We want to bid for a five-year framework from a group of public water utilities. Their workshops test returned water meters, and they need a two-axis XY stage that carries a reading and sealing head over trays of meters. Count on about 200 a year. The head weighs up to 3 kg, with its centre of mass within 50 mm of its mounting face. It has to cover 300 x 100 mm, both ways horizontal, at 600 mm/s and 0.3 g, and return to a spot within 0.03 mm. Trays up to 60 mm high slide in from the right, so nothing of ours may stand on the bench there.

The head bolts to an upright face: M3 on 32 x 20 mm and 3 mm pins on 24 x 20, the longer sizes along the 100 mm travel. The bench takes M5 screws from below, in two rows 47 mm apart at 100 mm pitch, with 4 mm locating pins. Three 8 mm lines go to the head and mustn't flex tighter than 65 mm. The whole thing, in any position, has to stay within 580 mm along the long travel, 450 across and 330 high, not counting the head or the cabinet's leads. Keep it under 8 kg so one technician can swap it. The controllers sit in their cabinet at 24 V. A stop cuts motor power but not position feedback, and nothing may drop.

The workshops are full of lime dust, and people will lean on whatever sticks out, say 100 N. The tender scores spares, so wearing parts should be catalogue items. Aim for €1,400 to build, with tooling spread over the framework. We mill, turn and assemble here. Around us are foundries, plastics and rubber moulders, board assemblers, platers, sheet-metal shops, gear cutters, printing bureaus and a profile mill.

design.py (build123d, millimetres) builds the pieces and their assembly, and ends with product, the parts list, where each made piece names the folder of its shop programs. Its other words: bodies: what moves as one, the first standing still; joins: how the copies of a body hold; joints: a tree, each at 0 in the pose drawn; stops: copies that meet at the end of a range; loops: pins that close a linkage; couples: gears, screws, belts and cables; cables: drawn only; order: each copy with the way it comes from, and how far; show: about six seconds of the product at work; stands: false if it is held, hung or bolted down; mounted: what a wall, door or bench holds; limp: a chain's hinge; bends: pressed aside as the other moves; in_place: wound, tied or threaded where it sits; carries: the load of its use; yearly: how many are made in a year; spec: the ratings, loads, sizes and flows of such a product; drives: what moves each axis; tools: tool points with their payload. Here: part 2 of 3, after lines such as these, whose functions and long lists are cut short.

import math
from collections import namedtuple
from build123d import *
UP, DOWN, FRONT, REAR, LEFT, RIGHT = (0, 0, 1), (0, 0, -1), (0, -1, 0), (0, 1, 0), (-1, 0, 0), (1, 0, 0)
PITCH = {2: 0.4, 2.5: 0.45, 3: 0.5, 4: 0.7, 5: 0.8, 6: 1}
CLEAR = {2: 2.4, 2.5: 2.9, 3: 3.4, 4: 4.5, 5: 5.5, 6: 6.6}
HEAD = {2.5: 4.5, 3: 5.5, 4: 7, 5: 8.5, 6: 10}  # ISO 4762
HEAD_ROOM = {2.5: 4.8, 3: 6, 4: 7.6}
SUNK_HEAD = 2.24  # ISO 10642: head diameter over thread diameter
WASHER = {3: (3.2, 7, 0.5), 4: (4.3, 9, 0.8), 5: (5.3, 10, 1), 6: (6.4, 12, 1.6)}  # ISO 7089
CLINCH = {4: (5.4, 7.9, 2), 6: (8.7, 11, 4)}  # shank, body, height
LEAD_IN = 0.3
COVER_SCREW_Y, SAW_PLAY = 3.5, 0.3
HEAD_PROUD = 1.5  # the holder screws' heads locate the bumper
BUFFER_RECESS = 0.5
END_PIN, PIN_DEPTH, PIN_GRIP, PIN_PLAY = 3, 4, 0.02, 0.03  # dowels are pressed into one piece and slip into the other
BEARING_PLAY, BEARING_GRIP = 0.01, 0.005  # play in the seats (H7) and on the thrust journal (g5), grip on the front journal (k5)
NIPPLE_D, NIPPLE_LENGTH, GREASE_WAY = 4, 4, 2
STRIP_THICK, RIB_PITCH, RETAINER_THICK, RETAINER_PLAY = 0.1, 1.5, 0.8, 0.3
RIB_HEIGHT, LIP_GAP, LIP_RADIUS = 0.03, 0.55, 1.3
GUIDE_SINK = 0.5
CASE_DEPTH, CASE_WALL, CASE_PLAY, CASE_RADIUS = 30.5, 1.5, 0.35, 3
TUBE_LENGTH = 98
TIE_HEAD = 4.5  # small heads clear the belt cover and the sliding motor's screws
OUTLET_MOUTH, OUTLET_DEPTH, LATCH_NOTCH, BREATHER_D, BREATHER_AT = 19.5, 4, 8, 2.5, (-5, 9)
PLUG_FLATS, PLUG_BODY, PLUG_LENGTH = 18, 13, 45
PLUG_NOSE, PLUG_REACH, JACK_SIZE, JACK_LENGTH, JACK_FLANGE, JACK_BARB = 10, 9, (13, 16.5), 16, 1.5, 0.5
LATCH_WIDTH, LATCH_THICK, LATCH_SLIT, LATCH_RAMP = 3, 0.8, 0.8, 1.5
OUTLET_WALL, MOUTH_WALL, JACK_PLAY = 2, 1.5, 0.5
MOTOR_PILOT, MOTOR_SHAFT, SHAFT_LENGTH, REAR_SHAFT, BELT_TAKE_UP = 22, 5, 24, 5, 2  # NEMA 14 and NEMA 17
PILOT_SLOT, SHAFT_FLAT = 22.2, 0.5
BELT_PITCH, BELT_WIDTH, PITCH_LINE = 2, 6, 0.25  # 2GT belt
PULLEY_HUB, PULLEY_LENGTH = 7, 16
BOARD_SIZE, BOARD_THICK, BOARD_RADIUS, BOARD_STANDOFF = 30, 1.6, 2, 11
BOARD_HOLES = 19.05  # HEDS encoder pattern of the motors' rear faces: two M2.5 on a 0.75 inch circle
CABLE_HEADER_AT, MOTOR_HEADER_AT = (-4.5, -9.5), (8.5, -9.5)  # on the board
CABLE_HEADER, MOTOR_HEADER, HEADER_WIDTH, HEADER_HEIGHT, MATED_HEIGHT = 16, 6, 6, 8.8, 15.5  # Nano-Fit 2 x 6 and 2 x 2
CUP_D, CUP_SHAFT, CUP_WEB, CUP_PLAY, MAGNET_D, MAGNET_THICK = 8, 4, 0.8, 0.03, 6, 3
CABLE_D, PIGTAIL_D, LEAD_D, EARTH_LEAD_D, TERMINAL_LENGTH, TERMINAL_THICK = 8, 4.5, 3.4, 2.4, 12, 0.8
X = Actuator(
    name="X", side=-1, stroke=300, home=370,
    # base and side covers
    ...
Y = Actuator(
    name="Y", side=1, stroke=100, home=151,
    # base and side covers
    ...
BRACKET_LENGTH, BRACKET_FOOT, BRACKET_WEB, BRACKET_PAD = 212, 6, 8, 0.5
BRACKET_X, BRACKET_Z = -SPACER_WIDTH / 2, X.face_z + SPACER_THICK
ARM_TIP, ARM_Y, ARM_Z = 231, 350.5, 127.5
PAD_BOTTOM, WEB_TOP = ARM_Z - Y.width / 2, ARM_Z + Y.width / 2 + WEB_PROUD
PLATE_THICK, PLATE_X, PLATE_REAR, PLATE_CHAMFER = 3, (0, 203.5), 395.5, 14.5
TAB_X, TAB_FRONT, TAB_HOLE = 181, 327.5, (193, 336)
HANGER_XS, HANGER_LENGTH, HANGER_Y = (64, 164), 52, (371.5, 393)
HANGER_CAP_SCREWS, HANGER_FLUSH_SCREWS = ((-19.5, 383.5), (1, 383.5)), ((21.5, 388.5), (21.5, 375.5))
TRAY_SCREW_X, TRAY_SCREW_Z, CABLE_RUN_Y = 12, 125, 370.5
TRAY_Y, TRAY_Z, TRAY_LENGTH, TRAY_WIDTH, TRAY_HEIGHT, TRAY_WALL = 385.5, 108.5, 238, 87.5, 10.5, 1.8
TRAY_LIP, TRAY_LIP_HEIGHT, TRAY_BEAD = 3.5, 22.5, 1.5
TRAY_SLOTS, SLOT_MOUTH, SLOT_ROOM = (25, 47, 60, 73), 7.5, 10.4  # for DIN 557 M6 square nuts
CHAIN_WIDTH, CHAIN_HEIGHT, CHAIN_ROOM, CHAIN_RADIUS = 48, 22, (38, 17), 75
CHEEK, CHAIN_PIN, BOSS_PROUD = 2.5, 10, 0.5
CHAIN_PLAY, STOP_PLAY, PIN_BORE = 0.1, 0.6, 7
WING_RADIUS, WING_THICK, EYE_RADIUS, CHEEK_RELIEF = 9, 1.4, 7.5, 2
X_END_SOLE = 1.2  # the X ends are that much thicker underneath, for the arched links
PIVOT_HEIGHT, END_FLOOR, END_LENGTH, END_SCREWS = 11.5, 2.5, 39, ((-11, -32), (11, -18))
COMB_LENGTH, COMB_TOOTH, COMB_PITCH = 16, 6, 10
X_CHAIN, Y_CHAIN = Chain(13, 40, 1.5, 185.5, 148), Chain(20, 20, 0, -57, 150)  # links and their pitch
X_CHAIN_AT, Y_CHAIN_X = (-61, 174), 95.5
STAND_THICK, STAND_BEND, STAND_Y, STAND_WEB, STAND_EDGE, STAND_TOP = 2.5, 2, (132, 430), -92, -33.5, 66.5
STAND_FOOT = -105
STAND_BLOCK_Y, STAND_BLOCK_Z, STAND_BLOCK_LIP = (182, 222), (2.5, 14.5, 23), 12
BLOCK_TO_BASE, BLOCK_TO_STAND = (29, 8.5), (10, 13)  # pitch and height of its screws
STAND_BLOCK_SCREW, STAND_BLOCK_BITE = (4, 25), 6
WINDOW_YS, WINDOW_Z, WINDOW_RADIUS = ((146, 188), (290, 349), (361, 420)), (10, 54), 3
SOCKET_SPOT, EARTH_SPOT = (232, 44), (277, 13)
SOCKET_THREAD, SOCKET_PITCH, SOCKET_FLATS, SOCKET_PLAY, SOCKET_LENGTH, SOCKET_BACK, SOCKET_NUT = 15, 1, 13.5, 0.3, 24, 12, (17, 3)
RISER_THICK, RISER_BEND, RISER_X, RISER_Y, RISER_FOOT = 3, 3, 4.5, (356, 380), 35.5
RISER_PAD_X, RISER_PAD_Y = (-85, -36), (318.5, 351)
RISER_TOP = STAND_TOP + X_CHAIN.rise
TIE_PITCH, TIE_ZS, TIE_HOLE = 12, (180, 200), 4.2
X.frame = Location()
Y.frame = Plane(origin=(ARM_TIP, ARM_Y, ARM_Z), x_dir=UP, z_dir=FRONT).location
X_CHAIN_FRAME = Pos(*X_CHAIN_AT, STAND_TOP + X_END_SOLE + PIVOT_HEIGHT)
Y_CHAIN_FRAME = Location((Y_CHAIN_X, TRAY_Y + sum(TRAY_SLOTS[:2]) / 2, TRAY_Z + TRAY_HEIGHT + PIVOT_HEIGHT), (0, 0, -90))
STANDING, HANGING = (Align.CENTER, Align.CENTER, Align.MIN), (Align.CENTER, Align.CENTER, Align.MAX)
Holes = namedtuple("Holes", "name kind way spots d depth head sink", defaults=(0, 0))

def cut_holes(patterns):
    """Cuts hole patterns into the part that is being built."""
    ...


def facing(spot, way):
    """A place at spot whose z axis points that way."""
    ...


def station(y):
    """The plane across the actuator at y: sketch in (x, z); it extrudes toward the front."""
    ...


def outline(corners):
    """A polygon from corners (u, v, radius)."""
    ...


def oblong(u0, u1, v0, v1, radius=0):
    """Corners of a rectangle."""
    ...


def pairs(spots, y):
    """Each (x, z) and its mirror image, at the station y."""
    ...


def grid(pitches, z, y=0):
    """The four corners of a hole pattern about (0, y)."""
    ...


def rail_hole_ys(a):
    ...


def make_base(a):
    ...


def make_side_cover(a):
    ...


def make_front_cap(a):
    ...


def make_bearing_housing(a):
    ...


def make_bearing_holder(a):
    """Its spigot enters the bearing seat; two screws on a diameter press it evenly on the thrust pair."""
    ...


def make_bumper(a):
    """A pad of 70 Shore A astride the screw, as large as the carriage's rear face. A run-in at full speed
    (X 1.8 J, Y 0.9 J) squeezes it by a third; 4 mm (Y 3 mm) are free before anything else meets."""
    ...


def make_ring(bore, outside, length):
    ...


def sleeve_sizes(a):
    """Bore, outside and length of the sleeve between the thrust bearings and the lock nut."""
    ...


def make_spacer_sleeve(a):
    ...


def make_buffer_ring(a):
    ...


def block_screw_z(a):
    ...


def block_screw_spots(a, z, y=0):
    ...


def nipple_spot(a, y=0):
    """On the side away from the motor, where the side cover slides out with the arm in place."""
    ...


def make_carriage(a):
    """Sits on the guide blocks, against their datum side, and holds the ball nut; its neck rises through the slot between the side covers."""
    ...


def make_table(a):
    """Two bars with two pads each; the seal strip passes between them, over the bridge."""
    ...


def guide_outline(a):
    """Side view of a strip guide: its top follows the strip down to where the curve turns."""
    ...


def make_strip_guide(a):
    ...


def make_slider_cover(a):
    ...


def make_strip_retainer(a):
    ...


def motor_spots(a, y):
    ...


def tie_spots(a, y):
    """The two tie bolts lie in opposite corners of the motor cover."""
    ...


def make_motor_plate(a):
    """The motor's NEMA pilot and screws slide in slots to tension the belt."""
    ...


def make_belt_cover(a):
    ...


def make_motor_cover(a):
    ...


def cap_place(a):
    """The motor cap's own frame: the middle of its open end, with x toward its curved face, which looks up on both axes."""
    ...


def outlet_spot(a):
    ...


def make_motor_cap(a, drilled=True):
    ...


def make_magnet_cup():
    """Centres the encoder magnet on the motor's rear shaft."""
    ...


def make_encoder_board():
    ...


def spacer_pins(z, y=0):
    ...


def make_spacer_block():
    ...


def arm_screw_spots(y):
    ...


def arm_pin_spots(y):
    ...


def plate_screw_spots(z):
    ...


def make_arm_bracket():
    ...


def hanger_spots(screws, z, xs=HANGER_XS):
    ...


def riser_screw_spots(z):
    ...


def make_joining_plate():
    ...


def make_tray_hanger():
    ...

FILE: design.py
def tray_section():
    """Four T-slots, three hollows, a front wall and a bead along the rear edge; in (y, z) from the front lower edge."""
    top, under, mouth, room = TRAY_HEIGHT, TRAY_HEIGHT - TRAY_WALL, SLOT_MOUTH / 2, SLOT_ROOM / 2
    corners = [(0, 0, 0.5), (TRAY_WIDTH, 0, 0.5), (TRAY_WIDTH, top + TRAY_BEAD, 0.5), (TRAY_WIDTH - TRAY_WALL, top + TRAY_BEAD, 0.5), (TRAY_WIDTH - TRAY_WALL, top, 0.5)]
    for y in reversed(TRAY_SLOTS):
        flank = [(mouth, top), (mouth, under), (room, under), (room, TRAY_WALL)]
        corners += [(y + u, z, 0.4) for u, z in flank] + [(y - u, z, 0.4) for u, z in reversed(flank)]
    corners += [(TRAY_LIP, top, 0.5), (TRAY_LIP, TRAY_LIP_HEIGHT, 0.5), (0, TRAY_LIP_HEIGHT, 0.5)]
    beside = room + TRAY_WALL
    with BuildSketch() as section:
        add(outline(corners))
        for y0, y1 in ((TRAY_LIP, TRAY_SLOTS[0] - beside), (TRAY_SLOTS[0] + beside, TRAY_SLOTS[1] - beside), (TRAY_SLOTS[3] + beside, TRAY_WIDTH - TRAY_WALL)):
            add(outline(oblong(y0, y1, TRAY_WALL, under, 1.5)), mode=Mode.SUBTRACT)
    return section.sketch


def tray_holes():
    spots = [(x + s * TRAY_SCREW_X - BRACKET_X, 0, TRAY_SCREW_Z - TRAY_Z) for x in HANGER_XS for s in (-1, 1)]
    return [Holes("tray screws", "drill", REAR, spots, CLEAR[4], TRAY_LIP)]


def make_chain_tray():
    with BuildPart() as tray:
        with BuildSketch(Plane.YZ):
            add(tray_section())
        extrude(amount=TRAY_LENGTH)
        cut_holes(tray_holes())
    return tray.part


def zed(web, side, low, high, foot, top, thick, bend):
    """Section of a Z of sheet, in (x, z). The upper flange leaves the web's face at x = web toward side and ends at x = top."""
    back = web - side * thick
    return [(foot, low, 0), (web, low, bend + thick), (web, high - thick, bend), (top, high - thick, 0),
            (top, high, 0), (back, high, bend + thick), (back, low + thick, bend), (foot, low + thick, 0)]


def end_screw_spots(span, z):
    return [(X_CHAIN_AT[0] + x, X_CHAIN_AT[1] + span + y, z) for x, y in END_SCREWS]


def stand_top_edge():
    return [(STAND_EDGE, y, 4) for y in STAND_Y]


def stand_foot_edge():
    """The foot's outer edge, from rear to front."""
    return [(STAND_FOOT, y, 2) for y in reversed(STAND_Y)]


def socket_section(play=0):
    """The base socket's thread, with the two flats that keep it from turning."""
    with BuildSketch() as section:
        Circle((SOCKET_THREAD + play) / 2)
        Rectangle(2 * SOCKET_THREAD, SOCKET_FLATS + play, mode=Mode.INTERSECT)
    return section.sketch


def stand_web_cuts():
    """Windows, socket hole and earth point, in (y, z)."""
    with BuildSketch() as cuts:
        for ys in WINDOW_YS:
            add(outline(oblong(*ys, *WINDOW_Z, WINDOW_RADIUS)))
        with Locations(SOCKET_SPOT):
            add(socket_section(SOCKET_PLAY))
        with Locations(EARTH_SPOT):
            Circle(CLINCH[4][0] / 2)
        with Locations([(y, z) for _, y, z in stand_block_spots(STAND_WEB, BLOCK_TO_STAND)]):
            Circle(CLEAR[4] / 2)
    return cuts.sketch


def make_chain_stand():
    with BuildPart() as stand:
        with BuildSketch(station(STAND_Y[1])):
            add(outline(zed(STAND_WEB, 1, 0, STAND_TOP, STAND_FOOT, STAND_EDGE, STAND_THICK, STAND_BEND)))
        extrude(amount=STAND_Y[1] - STAND_Y[0])
        with BuildSketch():
            add(outline([*stand_top_edge(), *stand_foot_edge()]))
            with Locations(end_screw_spots(0, 0)):
                Circle(CLINCH[6][0] / 2, mode=Mode.SUBTRACT)
        extrude(amount=STAND_TOP, mode=Mode.INTERSECT)
        with BuildSketch(Plane.YZ.offset(STAND_WEB)):
            add(stand_web_cuts())
        extrude(amount=-STAND_THICK, mode=Mode.SUBTRACT)
    return stand.part


def stand_block_spots(x, screws):
    pitch, z = screws
    return [(x, sum(STAND_BLOCK_Y) / 2 + s * pitch / 2, z) for s in (-1, 1)]


def stand_block_holes():
    (d, length), reach = STAND_BLOCK_SCREW, -X.half - STAND_WEB
    return [Holes("base screws", "counterbore", RIGHT, stand_block_spots(STAND_WEB, BLOCK_TO_BASE), CLEAR[d], reach, HEAD_ROOM[d], reach - length + STAND_BLOCK_BITE),
            Holes("stand screws", "blind tap", RIGHT, stand_block_spots(STAND_WEB, BLOCK_TO_STAND), 4, 9)]


def make_stand_block():
    """Holds the chain stand to the X base, so that the bench needs no threads for it."""
    (front, rear), (low, top, lip), inner = STAND_BLOCK_Y, STAND_BLOCK_Z, STAND_WEB + STAND_BLOCK_LIP
    with BuildPart() as block:
        with BuildSketch(station(rear)):
            add(outline([(STAND_WEB, low, 0), (-X.half, low, 0), (-X.half, top, 0), (inner, top, 0), (inner, lip, 0), (STAND_WEB, lip, 0)]))
        extrude(amount=rear - front)
        cut_holes(stand_block_holes())
    return block.part


def riser_foot_edge():
    return [(RISER_FOOT, y, 2) for y in RISER_Y]


def riser_pad_edge():
    """The pad under the chain's moving end, from the arm's rear edge round to its front edge."""
    (left, right), (front, rear), waist = RISER_PAD_X, RISER_PAD_Y, X_CHAIN_AT[0]
    return [(waist + 12, RISER_Y[1], 4), (waist, rear, 3), (left, rear, 4), (left, front, 4), (right, front, 4), (right, RISER_Y[0], 1.5)]


def tie_hole_spots():
    return [(sum(RISER_Y) / 2 + s * TIE_PITCH / 2, z) for z in TIE_ZS for s in (-1, 1)]


def make_chain_bracket():
    with BuildPart() as bracket:
        with BuildSketch(station(RISER_Y[1])):
            add(outline(zed(RISER_X - RISER_THICK, -1, WEB_TOP + PLATE_THICK, RISER_TOP, RISER_FOOT, RISER_PAD_X[0], RISER_THICK, RISER_BEND)))
        extrude(amount=RISER_Y[1] - RISER_PAD_Y[0])
        with BuildSketch():
            add(outline([*riser_foot_edge(), *riser_pad_edge()]))
            with Locations(riser_screw_spots(0)):
                Circle(CLEAR[4] / 2, mode=Mode.SUBTRACT)
            with Locations(end_screw_spots(X_CHAIN.span, 0)):
                Circle(CLINCH[6][0] / 2, mode=Mode.SUBTRACT)
        extrude(amount=RISER_TOP, mode=Mode.INTERSECT)
        cut_holes([Holes("cable ties", "drill", LEFT, [(RISER_X, y, z) for y, z in tie_hole_spots()], TIE_HOLE, RISER_THICK)])
    return bracket.part


# ---------------------------------------------------------------- bought parts


def make_screw(d, length, head="cap", head_d=None):
    """ISO 4762 (cap), ISO 7380 (button), ISO 10642 (sunk) or ISO 4026 (set)."""
    top = {"cap": d, "button": 0.55 * d}.get(head, 0)
    with BuildPart() as screw:
        Cylinder(d / 2, length, align=HANGING)
        if head == "cap":
            Cylinder((head_d or HEAD[d]) / 2, top, align=STANDING)
            chamfer(screw.edges().sort_by(Axis.Z)[-1], 0.1 * d)
        elif head == "button":
            Cylinder(0.95 * d, top, align=STANDING)
            fillet(screw.edges().sort_by(Axis.Z)[-1], 0.5 * d)
        elif head == "sunk":
            Cone(d / 2, SUNK_HEAD * d / 2, (SUNK_HEAD - 1) * d / 2, align=HANGING)
        with BuildSketch(Plane.XY.offset(top)):
            RegularPolygon({"cap": 0.4, "set": 0.25}.get(head, 0.32) * d, 6, major_radius=False)
        extrude(amount=-0.5 * d, mode=Mode.SUBTRACT)
    return screw.part


def make_washer_screw(d, length):
    """ISO 4762 with a captive ISO 7089 washer; the length is taken from under the head."""
    _, outside, thick = WASHER[d]
    with BuildPart() as screw:
        Cylinder(outside / 2, thick, align=STANDING)
        with Locations((0, 0, thick)):
            add(make_screw(d, length))
    return screw.part


def make_nut(d, flats, height, sides=6):
    with BuildPart() as nut:
        with BuildSketch():
            RegularPolygon(flats / 2, sides, major_radius=False, rotation=45 if sides == 4 else 0)
            Circle(d / 2, mode=Mode.SUBTRACT)
        extrude(amount=height)
    return nut.part


def make_lock_nut(a):  # RN type, locked by its own set screw and brass shoe
    outside, flats, thick = a.lock_nut
    with BuildPart() as nut:
        with BuildSketch():
            Circle(outside / 2)
            Rectangle(flats, flats, mode=Mode.INTERSECT)
            Circle(a.thrust_bearing[0] / 2, mode=Mode.SUBTRACT)
        extrude(amount=thick)
        with BuildSketch(Plane.XZ.offset(flats / 2)):
            with Locations((0, thick / 2)):
                RegularPolygon(0.75, 6, major_radius=False)
        extrude(amount=-1.5, mode=Mode.SUBTRACT)
    return nut.part


def make_nylon_nut():  # ISO 10511 M4
    with BuildPart() as nut:
        add(make_nut(4, 7, 3.2))
        add(make_ring(4, 6.6, 5))
    return nut.part


def make_clinch_nut(d):
    shank, body, height = CLINCH[d]
    with BuildPart() as nut:
        Cylinder(body / 2, height, align=STANDING)
        Cylinder(shank / 2, 0.9, align=HANGING)
        Hole(d / 2)
    return nut.part


def make_pin(d, length, edge=0.3):
    with BuildPart() as pin:
        Cylinder(d / 2, length, align=STANDING)
        chamfer(pin.edges().filter_by(GeomType.CIRCLE), edge)
    return pin.part


def make_grease_nipple():  # flush funnel type, driven in
    with BuildPart() as nipple:
        Cylinder(NIPPLE_D / 2, NIPPLE_LENGTH, align=HANGING)
        chamfer(nipple.edges().sort_by(Axis.Z)[0], LEAD_IN)
        CounterSinkHole(0.6, 1.5, counter_sink_angle=90)
    return nipple.part


def race_d(bore, outside):
    return bore + 0.32 * (outside - bore)


def make_inner_ring(bore, outside, width):
    return make_ring(bore, race_d(bore, outside), width)


def make_outer_ring(bore, outside, width):
    return make_ring(race_d(bore, outside) + 0.2, outside, width)


def rail_section(a, play=0):
    with BuildSketch() as section:
        Rectangle(a.rail_width + 2 * play, a.rail_height + play, align=(Align.CENTER, Align.MIN))
        with Locations([(s * a.rail_width / 2, 0.72 * a.rail_height) for s in (-1, 1)]):
            Circle(a.rail_height / 8 - play, mode=Mode.SUBTRACT)
    return section.sketch


def make_rail(a):
    with BuildPart() as rail:
        with BuildSketch(station(a.rail_from + a.rail_length)):
            add(rail_section(a))
        extrude(amount=a.rail_length)
        cut_holes([Holes("screws", "counterbore", DOWN, [(0, y, a.rail_height) for y in rail_hole_ys(a)], 3.5, a.rail_height, 6, a.rail_sink)])
    return rail.part


def make_guide_block(a):
    with BuildPart() as block:
        with Locations((0, 0, a.block_gap)):  # steel body between its two end caps
            Box(a.block_width, 0.74 * a.block_length, a.block_height - a.block_gap, align=STANDING)
            Box(a.block_width - 0.6, a.block_length, a.block_height - a.block_gap - 0.4, align=STANDING)
        with BuildSketch(Plane.XZ):
            add(rail_section(a, 0.03))
        extrude(amount=a.block_length, both=True, mode=Mode.SUBTRACT)
        cut_holes([Holes("threads", "tap", DOWN, grid(a.block_holes, a.block_height), 3, a.block_thread)])
    return block.part


def make_ball_screw(a):
    (front, _, width), rear = a.front_bearing, a.thrust_bearing[0]
    start, end = a.cap_thick - width, a.pulley_face + PULLEY_LENGTH
    steps = [(front + BEARING_GRIP, start, a.cap_thick), (front + 1.5, a.cap_thick, a.cap_thick + 1), (a.screw_d, a.cap_thick + 1, a.thrust_face - 1),
             (rear + 1.8, a.thrust_face - 1, a.thrust_face), (rear - BEARING_PLAY, a.thrust_face, a.housing_end - 1),
             (rear, a.housing_end - 1, a.pulley_face), (a.pulley_bore, a.pulley_face, end)]
    with BuildPart() as screw:
        with BuildSketch() as half:
            Polygon((0, start), *[(d / 2, y) for d, *ys in steps for y in ys], (0, end), align=None)
            chamfer([half.vertices().filter_by_position(Axis.Y, y - 0.1, y + 0.1).sort_by(Axis.X)[-1] for y in (start, a.pulley_face, end)], LEAD_IN)
        revolve(axis=Axis.Y)
        with Locations((0, end - PULLEY_HUB / 2, a.pulley_bore / 2 - SHAFT_FLAT)):
            Box(a.pulley_bore, PULLEY_HUB, 1, align=STANDING, mode=Mode.SUBTRACT)
    return screw.part


def make_ball_nut(a):
    d = a.flange_screw[0]
    with BuildPart() as nut:
        with BuildSketch(station(a.nut_length)):
            Circle(a.nut_d / 2 - 0.02)
        extrude(amount=a.nut_length + a.flange_thick)
        with BuildSketch(Plane.XZ):  # flange with two ears, trimmed to drawing by the screw's maker
            RectangleRounded(2 * a.carriage_half - 1, HEAD[d] + 1.5, 1.5)
        extrude(amount=a.flange_thick)
        cut_holes([Holes("bore", "drill", FRONT, [(0, a.nut_length, 0)], a.screw_d + 0.1, a.nut_length + a.flange_thick),
                   Holes("grease hole", "drill", (a.side, 0, 0), [(-a.side * a.nut_d / 2, a.grease_y, 0)], GREASE_WAY, a.nut_d / 2),
                   Holes("screws", "drill", FRONT, pairs([(a.flange_x, 0)], 0), CLEAR[d], a.flange_thick)])
    return nut.part


def motor_holes(a):
    return [Holes("flange", "tap", FRONT, [(u, 0, v) for u, v, _ in grid((a.motor_holes, a.motor_holes), 0)], 3, 4.6),
            Holes("encoder", "tap", REAR, pairs([(BOARD_HOLES / 2, 0)], -a.motor_length), 2.5, 4.5)]


def make_motor(a):
    with BuildPart() as motor:
        with BuildSketch(Plane.XZ) as frame:
            Rectangle(a.motor_size, a.motor_size)
            chamfer(frame.vertices(), 5)
        extrude(amount=a.motor_length)
        with BuildSketch(station(2)):
            Circle(MOTOR_PILOT / 2)
        extrude(amount=2)
        cut_holes([Holes("shaft", "drill", FRONT, [(0, 2, 0)], MOTOR_SHAFT + 0.1, a.motor_length + 2), *motor_holes(a)])
    return motor.part


def make_motor_shaft(a):
    with BuildPart() as shaft:
        with BuildSketch(station(SHAFT_LENGTH)):
            Circle(MOTOR_SHAFT / 2)
        extrude(amount=SHAFT_LENGTH + a.motor_length + REAR_SHAFT)
        with Locations((0, SHAFT_LENGTH - PULLEY_LENGTH / 2, MOTOR_SHAFT / 2 - SHAFT_FLAT)):
            Box(MOTOR_SHAFT, PULLEY_LENGTH, 1, align=STANDING, mode=Mode.SUBTRACT)
    return shaft.part


def make_pulley(a, bore):
    with BuildPart() as pulley:
        with BuildSketch(station(PULLEY_HUB)):
            Circle(a.hub_d / 2)
        extrude(amount=PULLEY_HUB)
        with BuildSketch(station(PULLEY_LENGTH)):
            Circle(a.pulley_d / 2)
            with PolarLocations(a.pulley_d / 2 - 0.2, a.teeth):
                Circle(0.55, mode=Mode.SUBTRACT)
        extrude(amount=PULLEY_LENGTH - PULLEY_HUB)
        with BuildSketch(station(PULLEY_HUB + 1), station(PULLEY_LENGTH)):
            Circle(a.pulley_d / 2 + 1.5)
        extrude(amount=1)
        cut_holes([Holes("bore", "drill", REAR, [(0, 0, 0)], bore + 0.02, PULLEY_LENGTH),
                   Holes("set screw", "tap", DOWN, [(0, PULLEY_HUB / 2, a.hub_d / 2)], 3, a.hub_d / 2)])
    return pulley.part


def make_belt(a):
    slope = math.degrees(math.atan2(a.motor_z - a.screw_z, a.motor_x))
    with BuildPart() as belt:
        with BuildSketch(Plane.XZ):
            with Locations((a.motor_x / 2, (a.motor_z + a.screw_z) / 2)):
                SlotCenterToCenter(a.centres, a.pulley_d + 1.5, rotation=slope)
                SlotCenterToCenter(a.centres, a.pulley_d, rotation=slope, mode=Mode.SUBTRACT)
        extrude(amount=BELT_WIDTH / 2, both=True)
    return belt.part


def strip_side(a, under, over):
    """Side view of a layer of the seal strip, lifted over the slider at home."""
    knee, radius = guide_outline(a)[3][0], guide_outline(a)[3][2]
    foot, end = 2 * a.guide_end - knee, a.body_end + a.rear_retainer + a.cap_thick / 2 - 0.5

    def face(lift):
        low, high = a.height + lift, a.crest_z + lift
        return [(0.5, low, 0), (a.home - foot, low, radius), (a.home - knee, high, radius), (a.home + knee, high, radius), (a.home + foot, low, radius), (end, low, 0)]

    return outline(face(under) + face(over)[::-1])


def retainer_ys(a):
    return a.cap_thick / 2, a.body_end + a.rear_retainer


def strip_top(a):
    return a.height + STRIP_THICK + (RIB_HEIGHT if a.strip_ribs else 0)


def make_seal_strip(a):
    with BuildPart() as strip:
        with BuildSketch(Plane.YZ):
            add(strip_side(a, 0, STRIP_THICK))
        extrude(amount=a.strip_width / 2, both=True)
        if a.strip_ribs:
            with BuildSketch(*[Plane.YZ.offset(RIB_PITCH * (k - (a.strip_ribs - 1) / 2)) for k in range(a.strip_ribs)]):
                add(strip_side(a, STRIP_THICK / 2, STRIP_THICK + RIB_HEIGHT))
            extrude(amount=RIB_PITCH / 3, both=True)
        with BuildSketch(Plane.XY.offset(a.height - 1)):  # open slots, so that its slack can be set
            with Locations([p for y, s in zip(retainer_ys(a), (-1, 1)) for p in pairs([(a.retainer_x, 0)], y + s)]):
                SlotCenterToCenter(4, CLEAR[a.retainer_screw[0]], rotation=90)
        extrude(amount=2, mode=Mode.SUBTRACT)
    return strip.part


def plug_nose(play=0):
    """Square, with one corner cut off as the key."""
    with BuildSketch() as nose:
        Rectangle(PLUG_NOSE + play, PLUG_NOSE + play)
        chamfer(nose.vertices().sort_by_distance((PLUG_NOSE, PLUG_NOSE))[0], 2.5)
    return nose.sketch


def make_axis_socket():
    """Its flange takes the push of the plug; two barbed arms catch behind the motor cap's wall."""
    side, arm, slit, root = JACK_SIZE[1] / 2, 1, 1.2, JACK_LENGTH - 3
    with BuildPart() as socket:
        with BuildSketch(Plane.YZ):
            Polygon((0, -JACK_LENGTH), (side - LEAD_IN, -JACK_LENGTH), (side, -root), (side, -OUTLET_WALL - 4),
                    (side + JACK_PLAY / 2 + JACK_BARB, -OUTLET_WALL), (side, -OUTLET_WALL), (side, -0.5), (side - arm, -0.5),
                    (side - arm, -root), (side - arm - slit, -root), (side - arm - slit, 0), (0, 0), align=None)
            mirror(about=Plane.YZ)
        extrude(amount=JACK_SIZE[0] / 2, both=True)
        with BuildSketch():
            RectangleRounded(OUTLET_MOUTH - JACK_PLAY, OUTLET_MOUTH - JACK_PLAY, 2)
        extrude(amount=JACK_FLANGE)
        with BuildSketch(Plane.XY.offset(JACK_FLANGE)):
            add(plug_nose(0.1))
        extrude(amount=-PLUG_REACH, mode=Mode.SUBTRACT)
        with Locations((0, 0, JACK_FLANGE - PLUG_REACH)):  # window for the plug's latch
            Box(JACK_SIZE[0], LATCH_WIDTH + JACK_PLAY, LEAD_IN + LATCH_RAMP + 0.1, align=(Align.MIN, Align.CENTER, Align.MIN), mode=Mode.SUBTRACT)
    return socket.part


def make_axis_plug():
    """Moulded on its lead: an eight-sided hood with a thumb latch, and a ribbed bend protector."""
    ribs, pitch, root, tip, cone = 10, 2.8, OUTLET_DEPTH + PLUG_BODY, OUTLET_DEPTH + PLUG_LENGTH, 4
    side = [(0, root)]
    for k in range(ribs):  # the bend protector tapers toward its tip
        r, z = 8.4 - 0.11 * k, root + pitch * k
        side += [(r - 1.5, z), (r - 1.5, z + 0.8), (r, z + 1.2), (r, z + pitch - 0.4)]
    side += [(5.8, root + ribs * pitch), (7.2, root + ribs * pitch + 1), (7.2, tip - 1), (6.4, tip), (0, tip)]
    with BuildPart() as plug:
        with BuildSketch(Plane.XY.offset(JACK_FLANGE)) as hood:
            Rectangle(PLUG_FLATS, PLUG_FLATS)
            chamfer(hood.vertices(), 3.5)
        extrude(amount=root - cone - JACK_FLANGE)
        extrude(plug.faces().sort_by(Axis.Z)[-1], amount=cone, taper=22)
        with Locations((PLUG_FLATS / 2, 0, JACK_FLANGE)):
            Box(1.2, LATCH_NOTCH - 2, 7, align=STANDING)
        with BuildSketch(Plane.XY.offset(JACK_FLANGE)):
            add(plug_nose())
        extrude(amount=-PLUG_REACH)
        chamfer(plug.edges().group_by(Axis.Z)[0], LEAD_IN)
        with BuildSketch(Plane.XY.offset(JACK_FLANGE)):  # a slit frees the latch's arm from the nose
            with Locations((PLUG_NOSE / 2, 0)):
                Rectangle(2 * (LATCH_THICK + LATCH_SLIT), LATCH_WIDTH + 2 * LATCH_SLIT)
                Rectangle(2 * LATCH_THICK, LATCH_WIDTH, mode=Mode.SUBTRACT)
        extrude(amount=-PLUG_REACH, mode=Mode.SUBTRACT)
        with BuildSketch(Plane.XZ):  # its barb
            with Locations((PLUG_NOSE / 2, JACK_FLANGE - PLUG_REACH + LEAD_IN)):
                Polygon((0, 0), (JACK_BARB, LATCH_RAMP), (0, LATCH_RAMP), align=None)
        extrude(amount=LATCH_WIDTH / 2, both=True)
        with BuildSketch(Plane.XZ):
            Polygon(*side, align=None)
        revolve(axis=Axis.Z)
        cut_holes([Holes("lead", "drill", DOWN, [(0, 0, tip)], CABLE_D, 1)])
    return plug.part


def make_header(length):  # keyed by a slot
    with BuildPart() as header:
        Box(length, HEADER_WIDTH, HEADER_HEIGHT, align=STANDING)
        with Locations((0, 0, 1.5)):
            Box(length - 1.2, HEADER_WIDTH - 1.2, HEADER_HEIGHT, align=STANDING, mode=Mode.SUBTRACT)
        with Locations((0, -HEADER_WIDTH / 2, 2.5)):
            Box(2.2, 2, HEADER_HEIGHT, align=STANDING, mode=Mode.SUBTRACT)
    return header.part


def make_plug(length):
    with BuildPart() as plug:
        with Locations((0, 0, 1.5)):
            Box(length - 1.2, HEADER_WIDTH - 1.2, HEADER_HEIGHT - 1.5, align=STANDING)
        with Locations((0, 0, HEADER_HEIGHT)):
            Box(length, HEADER_WIDTH, MATED_HEIGHT - HEADER_HEIGHT, align=STANDING)
        with Locations((0, -HEADER_WIDTH / 2 - 0.5, 3)):  # key and latch
            Box(2, 3, HEADER_HEIGHT, align=STANDING)
    return plug.part


def make_base_socket():
    """Push-pull, size 2B, with one keyway. Its back is moulded over the cores and the jacket; the flange's flats pass through the chain."""
    flange, mouth = 3, 11
    with BuildPart() as socket:
        with BuildSketch():
            add(socket_section())
        extrude(amount=SOCKET_LENGTH)
        with BuildSketch():
            Circle(SOCKET_THREAD / 2 + 2)
            Rectangle(CHAIN_ROOM[1] - 1, 2 * SOCKET_THREAD, mode=Mode.INTERSECT)
        extrude(amount=-flange)
        with Locations((0, 0, -flange)):
            Cone(CABLE_D / 2 + 1.5, SOCKET_THREAD / 2, SOCKET_BACK - flange, align=HANGING)
        with BuildSketch(Plane.XY.offset(SOCKET_LENGTH)):
            Circle(mouth / 2)
            with Locations((mouth / 2, 0)):
                Rectangle(1.6, 1.6)
        extrude(amount=-SOCKET_LENGTH / 2, mode=Mode.SUBTRACT)
    return socket.part


def make_earth_terminal():  # ring terminal DIN 46234 4-2.5
    with BuildPart() as terminal:
        with BuildSketch():
            Circle(4)
            Rectangle(TERMINAL_LENGTH, 2, align=(Align.MAX, Align.CENTER))
            Circle(WASHER[4][0] / 2, mode=Mode.SUBTRACT)
        extrude(amount=TERMINAL_THICK)
        with BuildSketch(Plane.YZ.offset(-TERMINAL_LENGTH)):  # crimped barrel
            with Locations((0, TERMINAL_THICK + EARTH_LEAD_D / 2)):
                RectangleRounded(4.5, EARTH_LEAD_D + 2 * TERMINAL_THICK, 1.2)
                Circle(EARTH_LEAD_D / 2 - 0.1, mode=Mode.SUBTRACT)
        extrude(amount=5)
    return terminal.part


def make_tie_mount():
    """A low saddle for a cable tie round the Y plug."""
    with BuildPart() as mount:
        with BuildSketch():
            SlotOverall(16, 10)
            Circle(CLEAR[3] / 2, mode=Mode.SUBTRACT)
        extrude(amount=2)
        with GridLocations(11, 0, 2, 1):
            Box(2.6, 10, 1, align=STANDING, mode=Mode.SUBTRACT)
    return mount.part


def link_bend(chain):
    """The angle between a link's two stops: straight, and bent to the chain's radius."""
    return 2 * math.degrees(math.asin(chain.pitch / 2 / CHAIN_RADIUS))


def stop_wings(turns=(0, 180), play=0, swing=0):
    """Wings at the root of a chain pivot; in a pocket that is wider by swing, they stop the link when straight and when bent."""
    start, end = -20 - swing - 8 * play, 20 + 8 * play
    with BuildSketch() as wings:
        Circle(CHAIN_PIN / 2 + play)
        for turn in turns:
            Polygon((0, 0), *[(CHAIN_HEIGHT * math.cos(math.radians(t + turn)), CHAIN_HEIGHT * math.sin(math.radians(t + turn))) for t in (start, end)], align=None)
        Circle(WING_RADIUS + play, mode=Mode.INTERSECT)
    return wings.sketch


def make_chain_link(chain, first=False):
    """A closed link from its rear pivot at the origin; the knuckles keep the outside smooth when it bends.
    The first link of a chain ends square at the pivot, with two low eyes for the fixed end's bosses."""
    r, half, inner = CHAIN_HEIGHT / 2, CHAIN_WIDTH / 2, CHAIN_WIDTH / 2 - CHEEK
    pivot, relief = (chain.pitch, 0), r * math.sin(math.radians(link_bend(chain)))
    with BuildSketch() as side:  # on the inside of the bend its end stands back for the next link
        Polygon((0, -r), (chain.pitch, -r), (chain.pitch - relief, r), (0, r), align=None)
        if chain.crown:
            with BuildLine():
                ThreePointArc((0, -r), (chain.pitch / 2, -r - chain.crown), (chain.pitch, -r))
                Line((chain.pitch, -r), (0, -r))
            make_face()
    with BuildPart() as link:
        with BuildSketch(Plane.YZ):
            add(side.sketch)
        extrude(amount=half, both=True)
        with BuildSketch(Plane.YZ):  # outer cheeks
            Circle(EYE_RADIUS if first else r)
        extrude(amount=inner + WING_THICK if first else half, both=True)
        with BuildSketch(Plane.YZ):  # room for the cheeks of the next link
            with Locations(pivot):
                Circle(r + CHAIN_PLAY)
                Rectangle(2 * CHEEK_RELIEF, 2 * CHAIN_HEIGHT)
        extrude(amount=half, both=True, mode=Mode.SUBTRACT)
        with BuildSketch(Plane.YZ):  # knuckle
            add(side.sketch)
            with Locations(pivot):
                Circle(r)
        extrude(amount=inner - CHAIN_PLAY, both=True)
        with BuildSketch(Plane.YZ):  # room for the knuckle of the link behind
            Circle(r + CHAIN_PLAY)
        extrude(amount=inner, both=True, mode=Mode.SUBTRACT)
        with BuildSketch(Plane.YZ):  # pivots
            with Locations(pivot):
                add(stop_wings())
        extrude(amount=inner + WING_THICK, both=True)
        with BuildSketch(Plane.YZ):  # pockets for the pivots of the link behind
            add(stop_wings((0,) if first else (0, 180), CHAIN_PLAY, link_bend(chain)))
        extrude(amount=inner + WING_THICK + CHAIN_PLAY, both=True, mode=Mode.SUBTRACT)
        with BuildSketch(Plane.YZ):  # the pivots are hollow
            with Locations(pivot):
                Circle(PIN_BORE / 2)
            if first:
                Circle(CHAIN_PIN / 2 + CHAIN_PLAY)
        extrude(amount=half, both=True, mode=Mode.SUBTRACT)
        Box(CHAIN_ROOM[0], 4 * chain.pitch, CHAIN_ROOM[1], mode=Mode.SUBTRACT)
    return link.part

def make_chain_end(fixed, under=0):
    """An end bracket with its tie comb, from its pivot at the origin. The fixed one has the bosses, the moving one the bores."""
    r, half, inner, sole = CHAIN_HEIGHT / 2, CHAIN_WIDTH / 2, CHAIN_WIDTH / 2 - CHEEK, -PIVOT_HEIGHT
    with BuildPart() as end:
        with BuildSketch(Plane.YZ):
            Polygon((-END_LENGTH, sole - under), (-2, sole - under), (-2, 6), (-END_LENGTH, -1), align=None)
            Circle(r)
        extrude(amount=half, both=True)
        if fixed:
            with BuildSketch(Plane.YZ.offset(half), Plane.YZ.offset(-half)):
                Circle(r + CHAIN_PLAY)
            extrude(amount=CHEEK + CHAIN_PLAY, both=True, mode=Mode.SUBTRACT)
            with BuildSketch(Plane.YZ):
                add(stop_wings((0,)))
            extrude(amount=inner + WING_THICK, both=True)
            with BuildSketch(Plane.YZ):  # pivot bosses
                Circle(CHAIN_PIN / 2)
            extrude(amount=half + BOSS_PROUD, both=True)
            chamfer([end.edges().sort_by(Axis.X)[k] for k in (0, -1)], LEAD_IN)
        else:
            for radius, reach in ((r, inner), (WING_RADIUS, inner + WING_THICK + CHAIN_PLAY), (CHAIN_PIN / 2, half)):
                with BuildSketch(Plane.YZ):
                    Circle(radius + CHAIN_PLAY)
                extrude(amount=reach, both=True, mode=Mode.SUBTRACT)
        with BuildSketch(Plane.YZ):  # open between the cheeks, down to the floor
            add(outline(oblong(-END_LENGTH, r, sole + END_FLOOR, r)))
            add(outline(oblong(-r, r, sole - under, r)))
        extrude(amount=CHAIN_ROOM[0] / 2 + 0.5, both=True, mode=Mode.SUBTRACT)
        with BuildSketch(Plane.XY.offset(sole + END_FLOOR)):  # comb
            with Locations((0, -END_LENGTH - 0.5)):
                Rectangle(3 * COMB_PITCH + COMB_TOOTH, 2.8)
            with Locations((0, -END_LENGTH - COMB_LENGTH / 2)):
                with GridLocations(COMB_PITCH, 0, 4, 1):
                    Rectangle(COMB_TOOTH, COMB_LENGTH)
        extrude(amount=3)
        cut_holes([Holes("screws", "drill", UP, [(x, y, sole - under) for x, y in END_SCREWS], CLEAR[6], END_FLOOR + under)])
    return end.part


# ---------------------------------------------------------------- places


def on_chain(radius, lying, s):
    """The point (along, up) at the length s of a chain's middle line: lower run, half circle, upper run."""
    turn = min(max(s - lying, 0) / radius, math.pi)
    straight = min(s, lying) - max(s - lying - math.pi * radius, 0)
    return straight + radius * math.sin(turn), radius * (1 - math.cos(turn))


def chain_pivots(chain, travel=0):
    """The pivots from the fixed one, a pitch apart; the lower run is as long as brings the last to the moving end."""
    radius = chain.rise / 2
    lying = (chain.links * chain.pitch - math.pi * radius + chain.span - travel) / 2
    for _ in range(4):
        s, pivots = 0, [(0, 0)]
        for _ in range(chain.links):
            for _ in range(5):
                s += chain.pitch - math.dist(pivots[-1], on_chain(radius, lying, s))
            pivots.append(on_chain(radius, lying, s))
        lying += (chain.span - travel - pivots[-1][0]) / 2
    return pivots


def chain_headings(chain, travel=0):
    pivots = chain_pivots(chain, travel)
    return [math.degrees(math.atan2(abs(q[1] - p[1]), q[0] - p[0])) for p, q in zip(pivots, pivots[1:])]


def chain_bends(chain, travel=0):
    headings = chain_headings(chain, travel)
    return [after - before for before, after in zip([0] + headings, headings)]


def heads(spots, way):
    return [facing(spot, way) for spot in spots]


def board_y(a):
    """The station of the encoder board's plug side."""
    return a.housing_end - a.motor_length - BOARD_STANDOFF - BOARD_THICK


def on_board(a, spot, height=0):
    """A spot of the encoder board in the actuator's frame, that high over its plug side."""
    return Vector(a.motor_x + spot[0], board_y(a) - height, a.motor_z - spot[1])


def actuator_places(a):
    """The places of an actuator's copies by piece, in its own frame."""
    slider, middle = Pos(0, a.home, 0), Pos(0, a.cap_thick + a.length / 2, 0)
    nut, plate_back, shaft_end = a.home - a.carriage_front, a.housing_end + a.plate_thick, a.pulley_face + PULLEY_LENGTH
    motor, motor_back, tube_end = Pos(a.motor_x, a.housing_end, a.motor_z), a.housing_end - a.motor_length, a.housing_end - TUBE_LENGTH
    sides = [middle, middle * Rot(0, 0, 180)]
    thrust = heads([(0, a.thrust_face + k * a.thrust_bearing[2], a.screw_z) for k in (0, 1)], REAR)
    floating = heads([(0, a.cap_thick, a.screw_z)], FRONT)
    posts = [(a.motor_x + s * BOARD_HOLES / 2, a.motor_z) for s in (-1, 1)]
    jack = [cap_place(a) * facing(outlet_spot(a), FRONT) * Pos(0, 0, -OUTLET_DEPTH)]
    motor_plug, cable_plug = (heads([on_board(a, spot)], FRONT) for spot in (MOTOR_HEADER_AT, CABLE_HEADER_AT))
    return {
        "base": [Pos()], "side cover": sides, "magnet strip": sides, "front cap": [Pos()], "seal strip": [Pos()],
        "cover screw": heads([p for y in (a.cap_thick + COVER_SCREW_Y, a.body_end - COVER_SCREW_Y) for p in pairs([(a.cover_screw_x, a.height)], y)], UP),
        "cap screw": heads(pairs(a.end_spots, a.end_screw[0]), FRONT),
        "buffer ring": heads([(0, a.cap_thick - BUFFER_RECESS, a.screw_z)], REAR),
        "strip retainer": [Pos(0, y, strip_top(a)) for y in retainer_ys(a)],
        "retainer screw": heads([p for y in retainer_ys(a) for p in pairs([(a.retainer_x, strip_top(a) + RETAINER_THICK)], y)], UP),
        "rail": [Pos(0, 0, a.seat_z)], "guide block": [Pos(0, a.home + y, a.seat_z) for y in a.block_ys],
        "rail screw": heads([(0, y, a.seat_z + a.rail_height - a.rail_sink) for y in rail_hole_ys(a)], UP),
        "carriage": [slider], "table": [slider], "slider cover": [slider], "strip guide": [slider, slider * Rot(0, 0, 180)],
        "block screw": heads(block_screw_spots(a, block_screw_z(a), a.home), UP),
        "table screw": heads([(0, a.home + y, a.bridge_top) for y in a.table_screw_ys], UP),
        "guide screw": heads([(0, a.home + s * a.guide_screw_y, a.crest_z - GUIDE_SINK) for s in (1, -1)], UP),
        "slider screw": heads(pairs([(a.face_holes[0] / 2, a.shell_top)], a.home), UP),
        "ball screw": [Pos(0, 0, a.screw_z)], "ball nut": [Pos(0, nut, a.screw_z)],
        "flange screw": heads(pairs([(a.flange_x, a.screw_z)], nut - a.flange_thick), FRONT),
        "front bearing inner": floating, "front bearing outer": floating, "thrust bearing inner": thrust, "thrust bearing outer": thrust,
        "bearing housing": [Pos(0, a.body_end, 0)], "bearing holder": [Pos(0, a.holder_face, 0)],
        "housing screw": heads(pairs(a.end_spots, a.housing_end - a.housing_screw[0] - 0.5), REAR),
        "holder screw": heads(pairs([a.holder_spot], a.holder_face + a.holder_screw[0] - HEAD_PROUD), FRONT),
        "bumper": [station(a.holder_face).location],
        "spacer sleeve": heads([(0, a.thrust_end, a.screw_z)], REAR),
        "lock nut": heads([(0, a.thrust_end + sleeve_sizes(a)[2], a.screw_z)], REAR),
        "motor plate": [Pos(0, a.housing_end, 0)], "plate screw": heads(pairs(a.plate_spots, plate_back), REAR),
        "motor": [motor], "motor shaft": [motor], "motor screw": heads(motor_spots(a, plate_back), REAR),
        # the pulleys' teeth face the bearings and their hubs the cover, which keeps the belt's overhang short
        "motor pulley": [Location((a.motor_x, shaft_end, a.motor_z), (0, 0, 180))], "driven pulley": [Location((0, shaft_end, a.screw_z), (0, 0, 180))],
        "set screw": [Pos(x, shaft_end - PULLEY_HUB / 2, z + d / 2 - SHAFT_FLAT + 5) for x, z, d in ((a.motor_x, a.motor_z, MOTOR_SHAFT), (0, a.screw_z, a.pulley_bore))],
        "belt": [Pos(0, shaft_end - (PULLEY_HUB + PULLEY_LENGTH) / 2, 0)],
        "belt cover": [Pos(0, a.housing_end, 0)], "belt cover screw": heads([(x, a.housing_end + CASE_DEPTH, z) for x, z in a.case_spots], REAR),
        "motor cover": heads([(a.tube_x, a.housing_end, a.motor_z)], FRONT), "motor cap": [cap_place(a)],
        # pieces that both actuators share
        "Tie bolt": heads(tie_spots(a, plate_back), REAR), "Insert": heads(tie_spots(a, tube_end), REAR),
        "Axis socket": jack, "Axis plug": jack, "Grease nipple": heads([nipple_spot(a, a.home)], (-a.side, 0, 0)),
        "End dowel": heads([p for y in (a.cap_thick, a.body_end) for p in pairs([a.pin_spot], y - PIN_DEPTH)], REAR),
        "Magnet cup": heads([(a.motor_x, motor_back - REAR_SHAFT + CUP_SHAFT, a.motor_z)], FRONT),
        "Encoder magnet": heads([(a.motor_x, motor_back - REAR_SHAFT - CUP_WEB, a.motor_z)], FRONT),
        "Encoder board": heads([(a.motor_x, board_y(a), a.motor_z)], REAR),
        "Board spacer": heads([(x, motor_back, z) for x, z in posts], FRONT), "Board screw": heads([(x, board_y(a), z) for x, z in posts], FRONT),
        "Motor header": motor_plug, "Motor plug": motor_plug, "Cable header": cable_plug, "Cable plug": cable_plug,
    }


def make_magnet_strip(a):
    with BuildPart() as strip:
        with Locations((a.slot_half + a.magnet_width / 2, 0, a.height)):
            Box(a.magnet_width, a.length - 1, 1, align=HANGING)
    return strip.part


def chain_places(name, chain, frame):
    """The places of a chain's copies by piece."""
    first, *links = (frame * Location((0, *pivot), (heading, 0, 0)) for pivot, heading in zip(chain_pivots(chain), chain_headings(chain)))
    places = [frame], [first], links, [frame * Pos(0, chain.span, chain.rise)]
    return {f"{name} chain {part}": copies for part, copies in zip(CHAIN_PARTS, places)}


PLATE_TOP = WEB_TOP + PLATE_THICK
CHAIN_PARTS = ("fixed end", "first link", "link", "moving end")
CHAINS = chain_places("X", X_CHAIN, X_CHAIN_FRAME) | chain_places("Y", Y_CHAIN, Y_CHAIN_FRAME)
END_SEATS = [end * Pos(x, y, END_FLOOR - PIVOT_HEIGHT) for end in (X_CHAIN_FRAME, *CHAINS["X chain moving end"], Y_CHAIN_FRAME) for x, y in END_SCREWS]
EARTH_SEATS = [facing((-X.half, *EARTH_SPOT), LEFT), facing((STAND_WEB, *EARTH_SPOT), RIGHT)]
PLACES = {
    "Spacer block": [Pos(0, X.home, X.face_z)], "Arm bracket": [Pos()],
    "Spacer dowel": heads(spacer_pins(X.face_z - PIN_DEPTH + 0.5, X.home), UP),
    "Bracket washer": heads(grid(X.face_holes, BRACKET_Z + BRACKET_FOOT, X.home), UP),
    "Bracket screw": heads(grid(X.face_holes, BRACKET_Z + BRACKET_FOOT + WASHER[5][2], X.home), UP),
    "Arm dowel": heads(arm_pin_spots(ARM_Y - PIN_DEPTH), REAR), "Arm screw": heads(arm_screw_spots(ARM_Y + BRACKET_WEB), REAR),
    "Joining plate": [Pos(0, 0, WEB_TOP)], "Joining screw": heads(plate_screw_spots(PLATE_TOP), UP),
    "Tray hanger": [Pos(x, 0, 0) for x in HANGER_XS],
    "Hanger screw": heads(hanger_spots(HANGER_CAP_SCREWS, PLATE_TOP), UP), "Hanger flush screw": heads(hanger_spots(HANGER_FLUSH_SCREWS, PLATE_TOP), UP),
    "Tie mount": [Pos(*TAB_HOLE, PLATE_TOP)], "Tie mount screw": [Pos(*TAB_HOLE, PLATE_TOP + 2)],
    "Chain tray": [Pos(BRACKET_X, TRAY_Y, TRAY_Z)],
    "Tray screw": heads([(x + s * TRAY_SCREW_X, TRAY_Y + TRAY_LIP, TRAY_SCREW_Z) for x in HANGER_XS for s in (-1, 1)], REAR),
    "Chain bracket": [Pos()], "Chain bracket screw": heads(riser_screw_spots(PLATE_TOP + RISER_THICK), UP),
    "Chain bracket nut": heads(riser_screw_spots(WEB_TOP), DOWN), "Chain stand": [Pos()],
    "Stand block": [Pos()], "Stand screw": heads(stand_block_spots(STAND_WEB - STAND_THICK, BLOCK_TO_STAND), LEFT),
    "Stand block screw": heads(stand_block_spots(STAND_BLOCK_BITE - X.half - STAND_BLOCK_SCREW[1], BLOCK_TO_BASE), LEFT),
    "Clinch nut": heads(end_screw_spots(0, STAND_TOP - STAND_THICK) + end_screw_spots(X_CHAIN.span, RISER_TOP - RISER_THICK), DOWN),
    "Slot nut": [seat * Pos(0, 0, -END_FLOOR - TRAY_WALL) * Rot(180, 0, 0) for seat in END_SEATS[4:]],
    "Chain washer": END_SEATS, "Chain screw": [seat * Pos(0, 0, WASHER[6][2]) for seat in END_SEATS],
    **CHAINS,
    "Y base socket": heads([(STAND_WEB, *SOCKET_SPOT)], LEFT), "Socket nut": heads([(STAND_WEB - STAND_THICK, *SOCKET_SPOT)], LEFT),
    "Earth nut": heads([(STAND_WEB - STAND_THICK, *EARTH_SPOT)], LEFT),
    "Earth terminal": EARTH_SEATS, "Earth screw": [seat * Pos(0, 0, TERMINAL_THICK) for seat in EARTH_SEATS],
}
for axis in (X, Y):
    axis.copies = {}
    for part, places in actuator_places(axis).items():
        piece = part if part[0].isupper() else f"{axis.name} {part}"
        before = PLACES.get(piece, [])
        PLACES[piece] = before + [axis.frame * place for place in places]
        axis.copies[part] = [f"{piece}-{len(before) + k + 1}" for k in range(len(places))]


def placed(name, shape):
    return [place * shape for place in PLACES[name]]


if __name__ == "__main__":
    assembly = Compound(children=[
        *placed("X base", make_base(X)),  # X base
        *placed("X side cover", make_side_cover(X)),  # X side cover
        *placed("X front cap", make_front_cap(X)),  # X front cap
        *placed("X bearing housing", make_bearing_housing(X)),  # X bearing housing
        *placed("X bearing holder", make_bearing_holder(X)),  # X bearing holder
        *placed("X spacer sleeve", make_spacer_sleeve(X)),  # X spacer sleeve
        *placed("X buffer ring", make_buffer_ring(X)),  # X buffer ring
        *placed("X carriage", make_carriage(X)),  # X carriage
        *placed("X table", make_table(X)),  # X table
        *placed("X strip guide", make_strip_guide(X)),  # X strip guide
        *placed("X slider cover", make_slider_cover(X)),  # X slider cover
        *placed("X strip retainer", make_strip_retainer(X)),  # X strip retainer
        *placed("X motor plate", make_motor_plate(X)),  # X motor plate
        *placed("X belt cover", make_belt_cover(X)),  # X belt cover
        *placed("X motor cover", make_motor_cover(X)),  # X motor cover
        *placed("X motor cap", make_motor_cap(X)),  # X motor cap
        *placed("X rail", make_rail(X)),  # X rail
        *placed("X guide block", make_guide_block(X)),  # X guide block
        *placed("X ball screw", make_ball_screw(X)),  # X ball screw
        *placed("X ball nut", make_ball_nut(X)),  # X ball nut
        *placed("X motor", make_motor(X)),  # X motor
        *placed("X motor shaft", make_motor_shaft(X)),  # X motor shaft
        *placed("X belt", make_belt(X)),  # X belt
        *placed("X seal strip", make_seal_strip(X)),  # X seal strip
        *placed("X magnet strip", make_magnet_strip(X)),  # X magnet strip
        *placed("X motor pulley", make_pulley(X, MOTOR_SHAFT)),  # X motor pulley
        *placed("X driven pulley", make_pulley(X, X.pulley_bore)),  # X driven pulley
        *placed("X front bearing inner", make_inner_ring(*X.front_bearing)),  # X front bearing inner
        *placed("X front bearing outer", make_outer_ring(*X.front_bearing)),  # X front bearing outer
        *placed("X thrust bearing inner", make_inner_ring(*X.thrust_bearing)),  # X thrust bearing inner
        *placed("X thrust bearing outer", make_outer_ring(*X.thrust_bearing)),  # X thrust bearing outer
        *placed("X lock nut", make_lock_nut(X)),  # X lock nut
        *placed("X bumper", make_bumper(X)),  # X bumper
        *placed("X cover screw", make_washer_screw(*X.cover_screw)),  # X cover screw
        *placed("X retainer screw", make_screw(*X.retainer_screw)),  # X retainer screw
        *placed("X rail screw", make_screw(*X.rail_screw)),  # X rail screw
        *placed("X block screw", make_screw(*X.block_screw)),  # X block screw
        *placed("X flange screw", make_screw(*X.flange_screw)),  # X flange screw
        *placed("X housing screw", make_screw(*X.housing_screw)),  # X housing screw
        *placed("X holder screw", make_screw(*X.holder_screw)),  # X holder screw
        *placed("X plate screw", make_screw(*X.plate_screw)),  # X plate screw
        *placed("X motor screw", make_screw(*X.motor_screw)),  # X motor screw
        *placed("X cap screw", make_screw(*X.end_screw)),  # X cap screw
        *placed("X belt cover screw", make_screw(3, 30)),  # X belt cover screw
        *placed("X set screw", make_screw(3, 5, "set")),  # X set screw
        *placed("X table screw", make_screw(*X.table_screw, "sunk")),  # X table screw
        *placed("X guide screw", make_screw(*X.guide_screw, "sunk")),  # X guide screw
        *placed("X slider screw", make_screw(*X.shell_screw, "sunk")),  # X slider screw
        *placed("Y base", make_base(Y)),  # Y base
        *placed("Y side cover", make_side_cover(Y)),  # Y side cover
        *placed("Y front cap", make_front_cap(Y)),  # Y front cap
        *placed("Y bearing housing", make_bearing_housing(Y)),  # Y bearing housing
        *placed("Y bearing holder", make_bearing_holder(Y)),  # Y bearing holder
        *placed("Y spacer sleeve", make_spacer_sleeve(Y)),  # Y spacer sleeve
        *placed("Y buffer ring", make_buffer_ring(Y)),  # Y buffer ring
        *placed("Y carriage", make_carriage(Y)),  # Y carriage
        *placed("Y table", make_table(Y)),  # Y table
        *placed("Y strip guide", make_strip_guide(Y)),  # Y strip guide
        *placed("Y slider cover", make_slider_cover(Y)),  # Y slider cover
        *placed("Y strip retainer", make_strip_retainer(Y)),  # Y strip retainer
        *placed("Y motor plate", make_motor_plate(Y)),  # Y motor plate
        *placed("Y belt cover", make_belt_cover(Y)),  # Y belt cover
        *placed("Y motor cover", make_motor_cover(Y)),  # Y motor cover
        *placed("Y motor cap", make_motor_cap(Y)),  # Y motor cap
        *placed("Y rail", make_rail(Y)),  # Y rail
        *placed("Y guide block", make_guide_block(Y)),  # Y guide block
        *placed("Y ball screw", make_ball_screw(Y)),  # Y ball screw
        *placed("Y ball nut", make_ball_nut(Y)),  # Y ball nut
        *placed("Y motor", make_motor(Y)),  # Y motor
        *placed("Y motor shaft", make_motor_shaft(Y)),  # Y motor shaft
        *placed("Y belt", make_belt(Y)),  # Y belt
        *placed("Y seal strip", make_seal_strip(Y)),  # Y seal strip
        *placed("Y magnet strip", make_magnet_strip(Y)),  # Y magnet strip
        *placed("Y motor pulley", make_pulley(Y, MOTOR_SHAFT)),  # Y motor pulley
        *placed("Y driven pulley", make_pulley(Y, Y.pulley_bore)),  # Y driven pulley
        *placed("Y front bearing inner", make_inner_ring(*Y.front_bearing)),  # Y front bearing inner
        *placed("Y front bearing outer", make_outer_ring(*Y.front_bearing)),  # Y front bearing outer
        *placed("Y thrust bearing inner", make_inner_ring(*Y.thrust_bearing)),  # Y thrust bearing inner
        *placed("Y thrust bearing outer", make_outer_ring(*Y.thrust_bearing)),  # Y thrust bearing outer
        *placed("Y lock nut", make_lock_nut(Y)),  # Y lock nut
        *placed("Y bumper", make_bumper(Y)),  # Y bumper
        *placed("Y cover screw", make_screw(*Y.cover_screw)),  # Y cover screw
        *placed("Y retainer screw", make_screw(*Y.retainer_screw)),  # Y retainer screw
        *placed("Y rail screw", make_screw(*Y.rail_screw)),  # Y rail screw
        *placed("Y block screw", make_screw(*Y.block_screw)),  # Y block screw
        *placed("Y flange screw", make_screw(*Y.flange_screw)),  # Y flange screw
        *placed("Y housing screw", make_screw(*Y.housing_screw)),  # Y housing screw
        *placed("Y holder screw", make_screw(*Y.holder_screw)),  # Y holder screw
        *placed("Y plate screw", make_screw(*Y.plate_screw)),  # Y plate screw
        *placed("Y motor screw", make_screw(*Y.motor_screw)),  # Y motor screw
        *placed("Y cap screw", make_screw(*Y.end_screw)),  # Y cap screw
        *placed("Y belt cover screw", make_screw(3, 30)),  # Y belt cover screw
        *placed("Y set screw", make_screw(3, 5, "set")),  # Y set screw
        *placed("Y table screw", make_screw(*Y.table_screw, "sunk")),  # Y table screw
        *placed("Y guide screw", make_screw(*Y.guide_screw, "sunk")),  # Y guide screw
        *placed("Y slider screw", make_screw(*Y.shell_screw, "sunk")),  # Y slider screw
        *placed("Spacer block", make_spacer_block()),  # Spacer block
        *placed("Arm bracket", make_arm_bracket()),  # Arm bracket
        *placed("Joining plate", make_joining_plate()),  # Joining plate
        *placed("Tray hanger", make_tray_hanger()),  # Tray hanger
        *placed("Chain tray", make_chain_tray()),  # Chain tray
        *placed("Chain stand", make_chain_stand()),  # Chain stand
        *placed("Stand block", make_stand_block()),  # Stand block
        *placed("Chain bracket", make_chain_bracket()),  # Chain bracket
        *placed("Magnet cup", make_magnet_cup()),  # Magnet cup
        *placed("Encoder board", make_encoder_board()),  # Encoder board
        *placed("X chain fixed end", make_chain_end(fixed=True, under=X_END_SOLE)),  # X chain fixed end
        *placed("X chain first link", make_chain_link(X_CHAIN, first=True)),  # X chain first link
        *placed("X chain link", make_chain_link(X_CHAIN)),  # X chain link
        *placed("X chain moving end", make_chain_end(fixed=False, under=X_END_SOLE)),  # X chain moving end
        *placed("Y chain fixed end", make_chain_end(fixed=True)),  # Y chain fixed end
        *placed("Y chain first link", make_chain_link(Y_CHAIN, first=True)),  # Y chain first link
        *placed("Y chain link", make_chain_link(Y_CHAIN)),  # Y chain link
        *placed("Y chain moving end", make_chain_end(fixed=False)),  # Y chain moving end
        *placed("Axis socket", make_axis_socket()),  # Axis socket
        *placed("Axis plug", make_axis_plug()),  # Axis plug
        *placed("Y base socket", make_base_socket()),  # Y base socket
        *placed("Grease nipple", make_grease_nipple()),  # Grease nipple
        *placed("End dowel", make_pin(END_PIN, 2 * PIN_DEPTH)),  # End dowel
        *placed("Tie mount", make_tie_mount()),  # Tie mount
        *placed("Socket nut", make_nut(SOCKET_THREAD, *SOCKET_NUT)),  # Socket nut
        *placed("Motor header", make_header(MOTOR_HEADER)),  # Motor header
        *placed("Motor plug", make_plug(MOTOR_HEADER)),  # Motor plug
        *placed("Cable header", make_header(CABLE_HEADER)),  # Cable header
        *placed("Cable plug", make_plug(CABLE_HEADER)),  # Cable plug
        *placed("Board spacer", make_ring(2.7, 5, BOARD_STANDOFF)),  # Board spacer
        *placed("Earth terminal", make_earth_terminal()),  # Earth terminal
        *placed("Slot nut", make_nut(6, 10, 5.2, sides=4)),  # Slot nut
        *placed("Encoder magnet", make_pin(MAGNET_D, MAGNET_THICK, 0.1)),  # Encoder magnet
        *placed("Insert", make_ring(3, 4, -6)),  # Insert
        *placed("Clinch nut", make_clinch_nut(6)),  # Clinch nut
        *placed("Earth nut", make_clinch_nut(4)),  # Earth nut
        *placed("Spacer dowel", make_pin(X.face_pin, 18)),  # Spacer dowel
        *placed("Arm dowel", make_pin(Y.mount_pin, 2 * PIN_DEPTH)),  # Arm dowel
        *placed("Bracket washer", make_ring(*WASHER[5])),  # Bracket washer
        *placed("Chain washer", make_ring(*WASHER[6])),  # Chain washer
        *placed("Tie bolt", make_screw(3, 110, head_d=TIE_HEAD)),  # Tie bolt
        *placed("Board screw", make_screw(2.5, 16)),  # Board screw
        *placed("Bracket screw", make_screw(5, 25)),  # Bracket screw
        *placed("Arm screw", make_screw(*Y.mount_screw)),  # Arm screw
        *placed("Joining screw", make_screw(4, 10)),  # Joining screw
        *placed("Hanger screw", make_screw(4, 8)),  # Hanger screw
        *placed("Hanger flush screw", make_screw(3, 8, "sunk")),  # Hanger flush screw
        *placed("Tie mount screw", make_screw(3, 5, "button")),  # Tie mount screw
        *placed("Tray screw", make_screw(4, 10, "button")),  # Tray screw
        *placed("Chain bracket screw", make_screw(4, 12)),  # Chain bracket screw
        *placed("Chain bracket nut", make_nylon_nut()),  # Chain bracket nut
        *placed("Chain screw", make_screw(6, 12)),  # Chain screw
        *placed("Stand block screw", make_screw(*STAND_BLOCK_SCREW)),  # Stand block screw
        *placed("Stand screw", make_screw(4, 10)),  # Stand screw
        *placed("Earth screw", make_screw(4, 6, "button")),  # Earth screw
    ])

# ---------------------------------------------------------------- the product


def every(*pieces):
    return [f"{piece}-{k + 1}" for piece in pieces for k in range(len(PLACES[piece]))]


def of(a, *parts):
    return [copy for part in parts for copy in a.copies[part]]


def point(a, *spot):
    return list((a.frame * Pos(*spot)).position)


def direction(a, way):
    return [round(q - p) for p, q in zip(point(a, 0, 0, 0), point(a, *way))]


def put(copies, way, travel=40, **more):
    return {"put": copies, "from": list(way), "travel": travel, **more}


def made(name, material, finish):
    return {name: {"folder": name.lower().replace(" ", "_"), "material": material, "finish": finish}}


def standard(norm, screw, finish="stainless steel"):
    return {"bought": f"{norm} M{screw[0]}x{screw[1]}", "finish": finish}


def bought(name, material, finish, grams, **more):
    return {"bought": name, "material": material, "finish": finish, "grams": grams, **more}


def thread(d, start, way, length, male=False, pitch=None):
    return {"male": male, "d": d, "pitch": pitch or PITCH[d], "from": list(start), "to": list(Vector(start) + Vector(way) * length)}


def with_washer(d, length):
    return bought(f"socket cap screw M{d} x {length} with captive washer, ISO 10644", "stainless steel 304", "stainless steel", 0.9,
                  threads=[thread(d, (0, 0, 0), DOWN, length - WASHER[d][2], True)])


EXTRUDED, MILLED, STEEL = "aluminium 6063-T6", "aluminium 6061-T6", "bearing steel 100Cr6"
STRONG_SHEET = "structural steel S355"  # the cold-forming grade S355MC (EN 10149-2), which takes the tight bends
MOULDED, SLIDING = "ABS", "acetal (POM)"  # all that rubs on the seal strips is acetal
ANODISED, RESIN, POWDER, CHAIN_BLACK = "#303032 anodised", "#29292b plastic", "#333335 paint", "#222223 plastic"
AXIS_CONNECTOR = "latching connector DF62, 13 poles, 4 A a contact: panel socket, and plug with moulded bend protector"
CATALOGUE = {
    "X": dict(motor="stepper motor NEMA 17, 42 x 48, 24 V 3 A, 1 mH, 0.5 N m, double shaft, HEDS encoder holes", guide="MGN15C", thrust="719/8", front="696",
              grams=dict(motor=348, shaft=12, rail=422, block=59, screw=362, nut=85, pulley=9, strip=12, inner=2, outer=5), peak=140),
    "Y": dict(motor="stepper motor NEMA 14, 35 x 52, 24 V 3 A, 0.8 mH, 0.3 N m, double shaft, HEDS encoder holes", guide="MGN9H", thrust="706A", front="685",
              grams=dict(motor=272, shaft=12, rail=59, block=26, screw=75, nut=38, pulley=6, strip=3, inner=2, outer=4), peak=90),
}
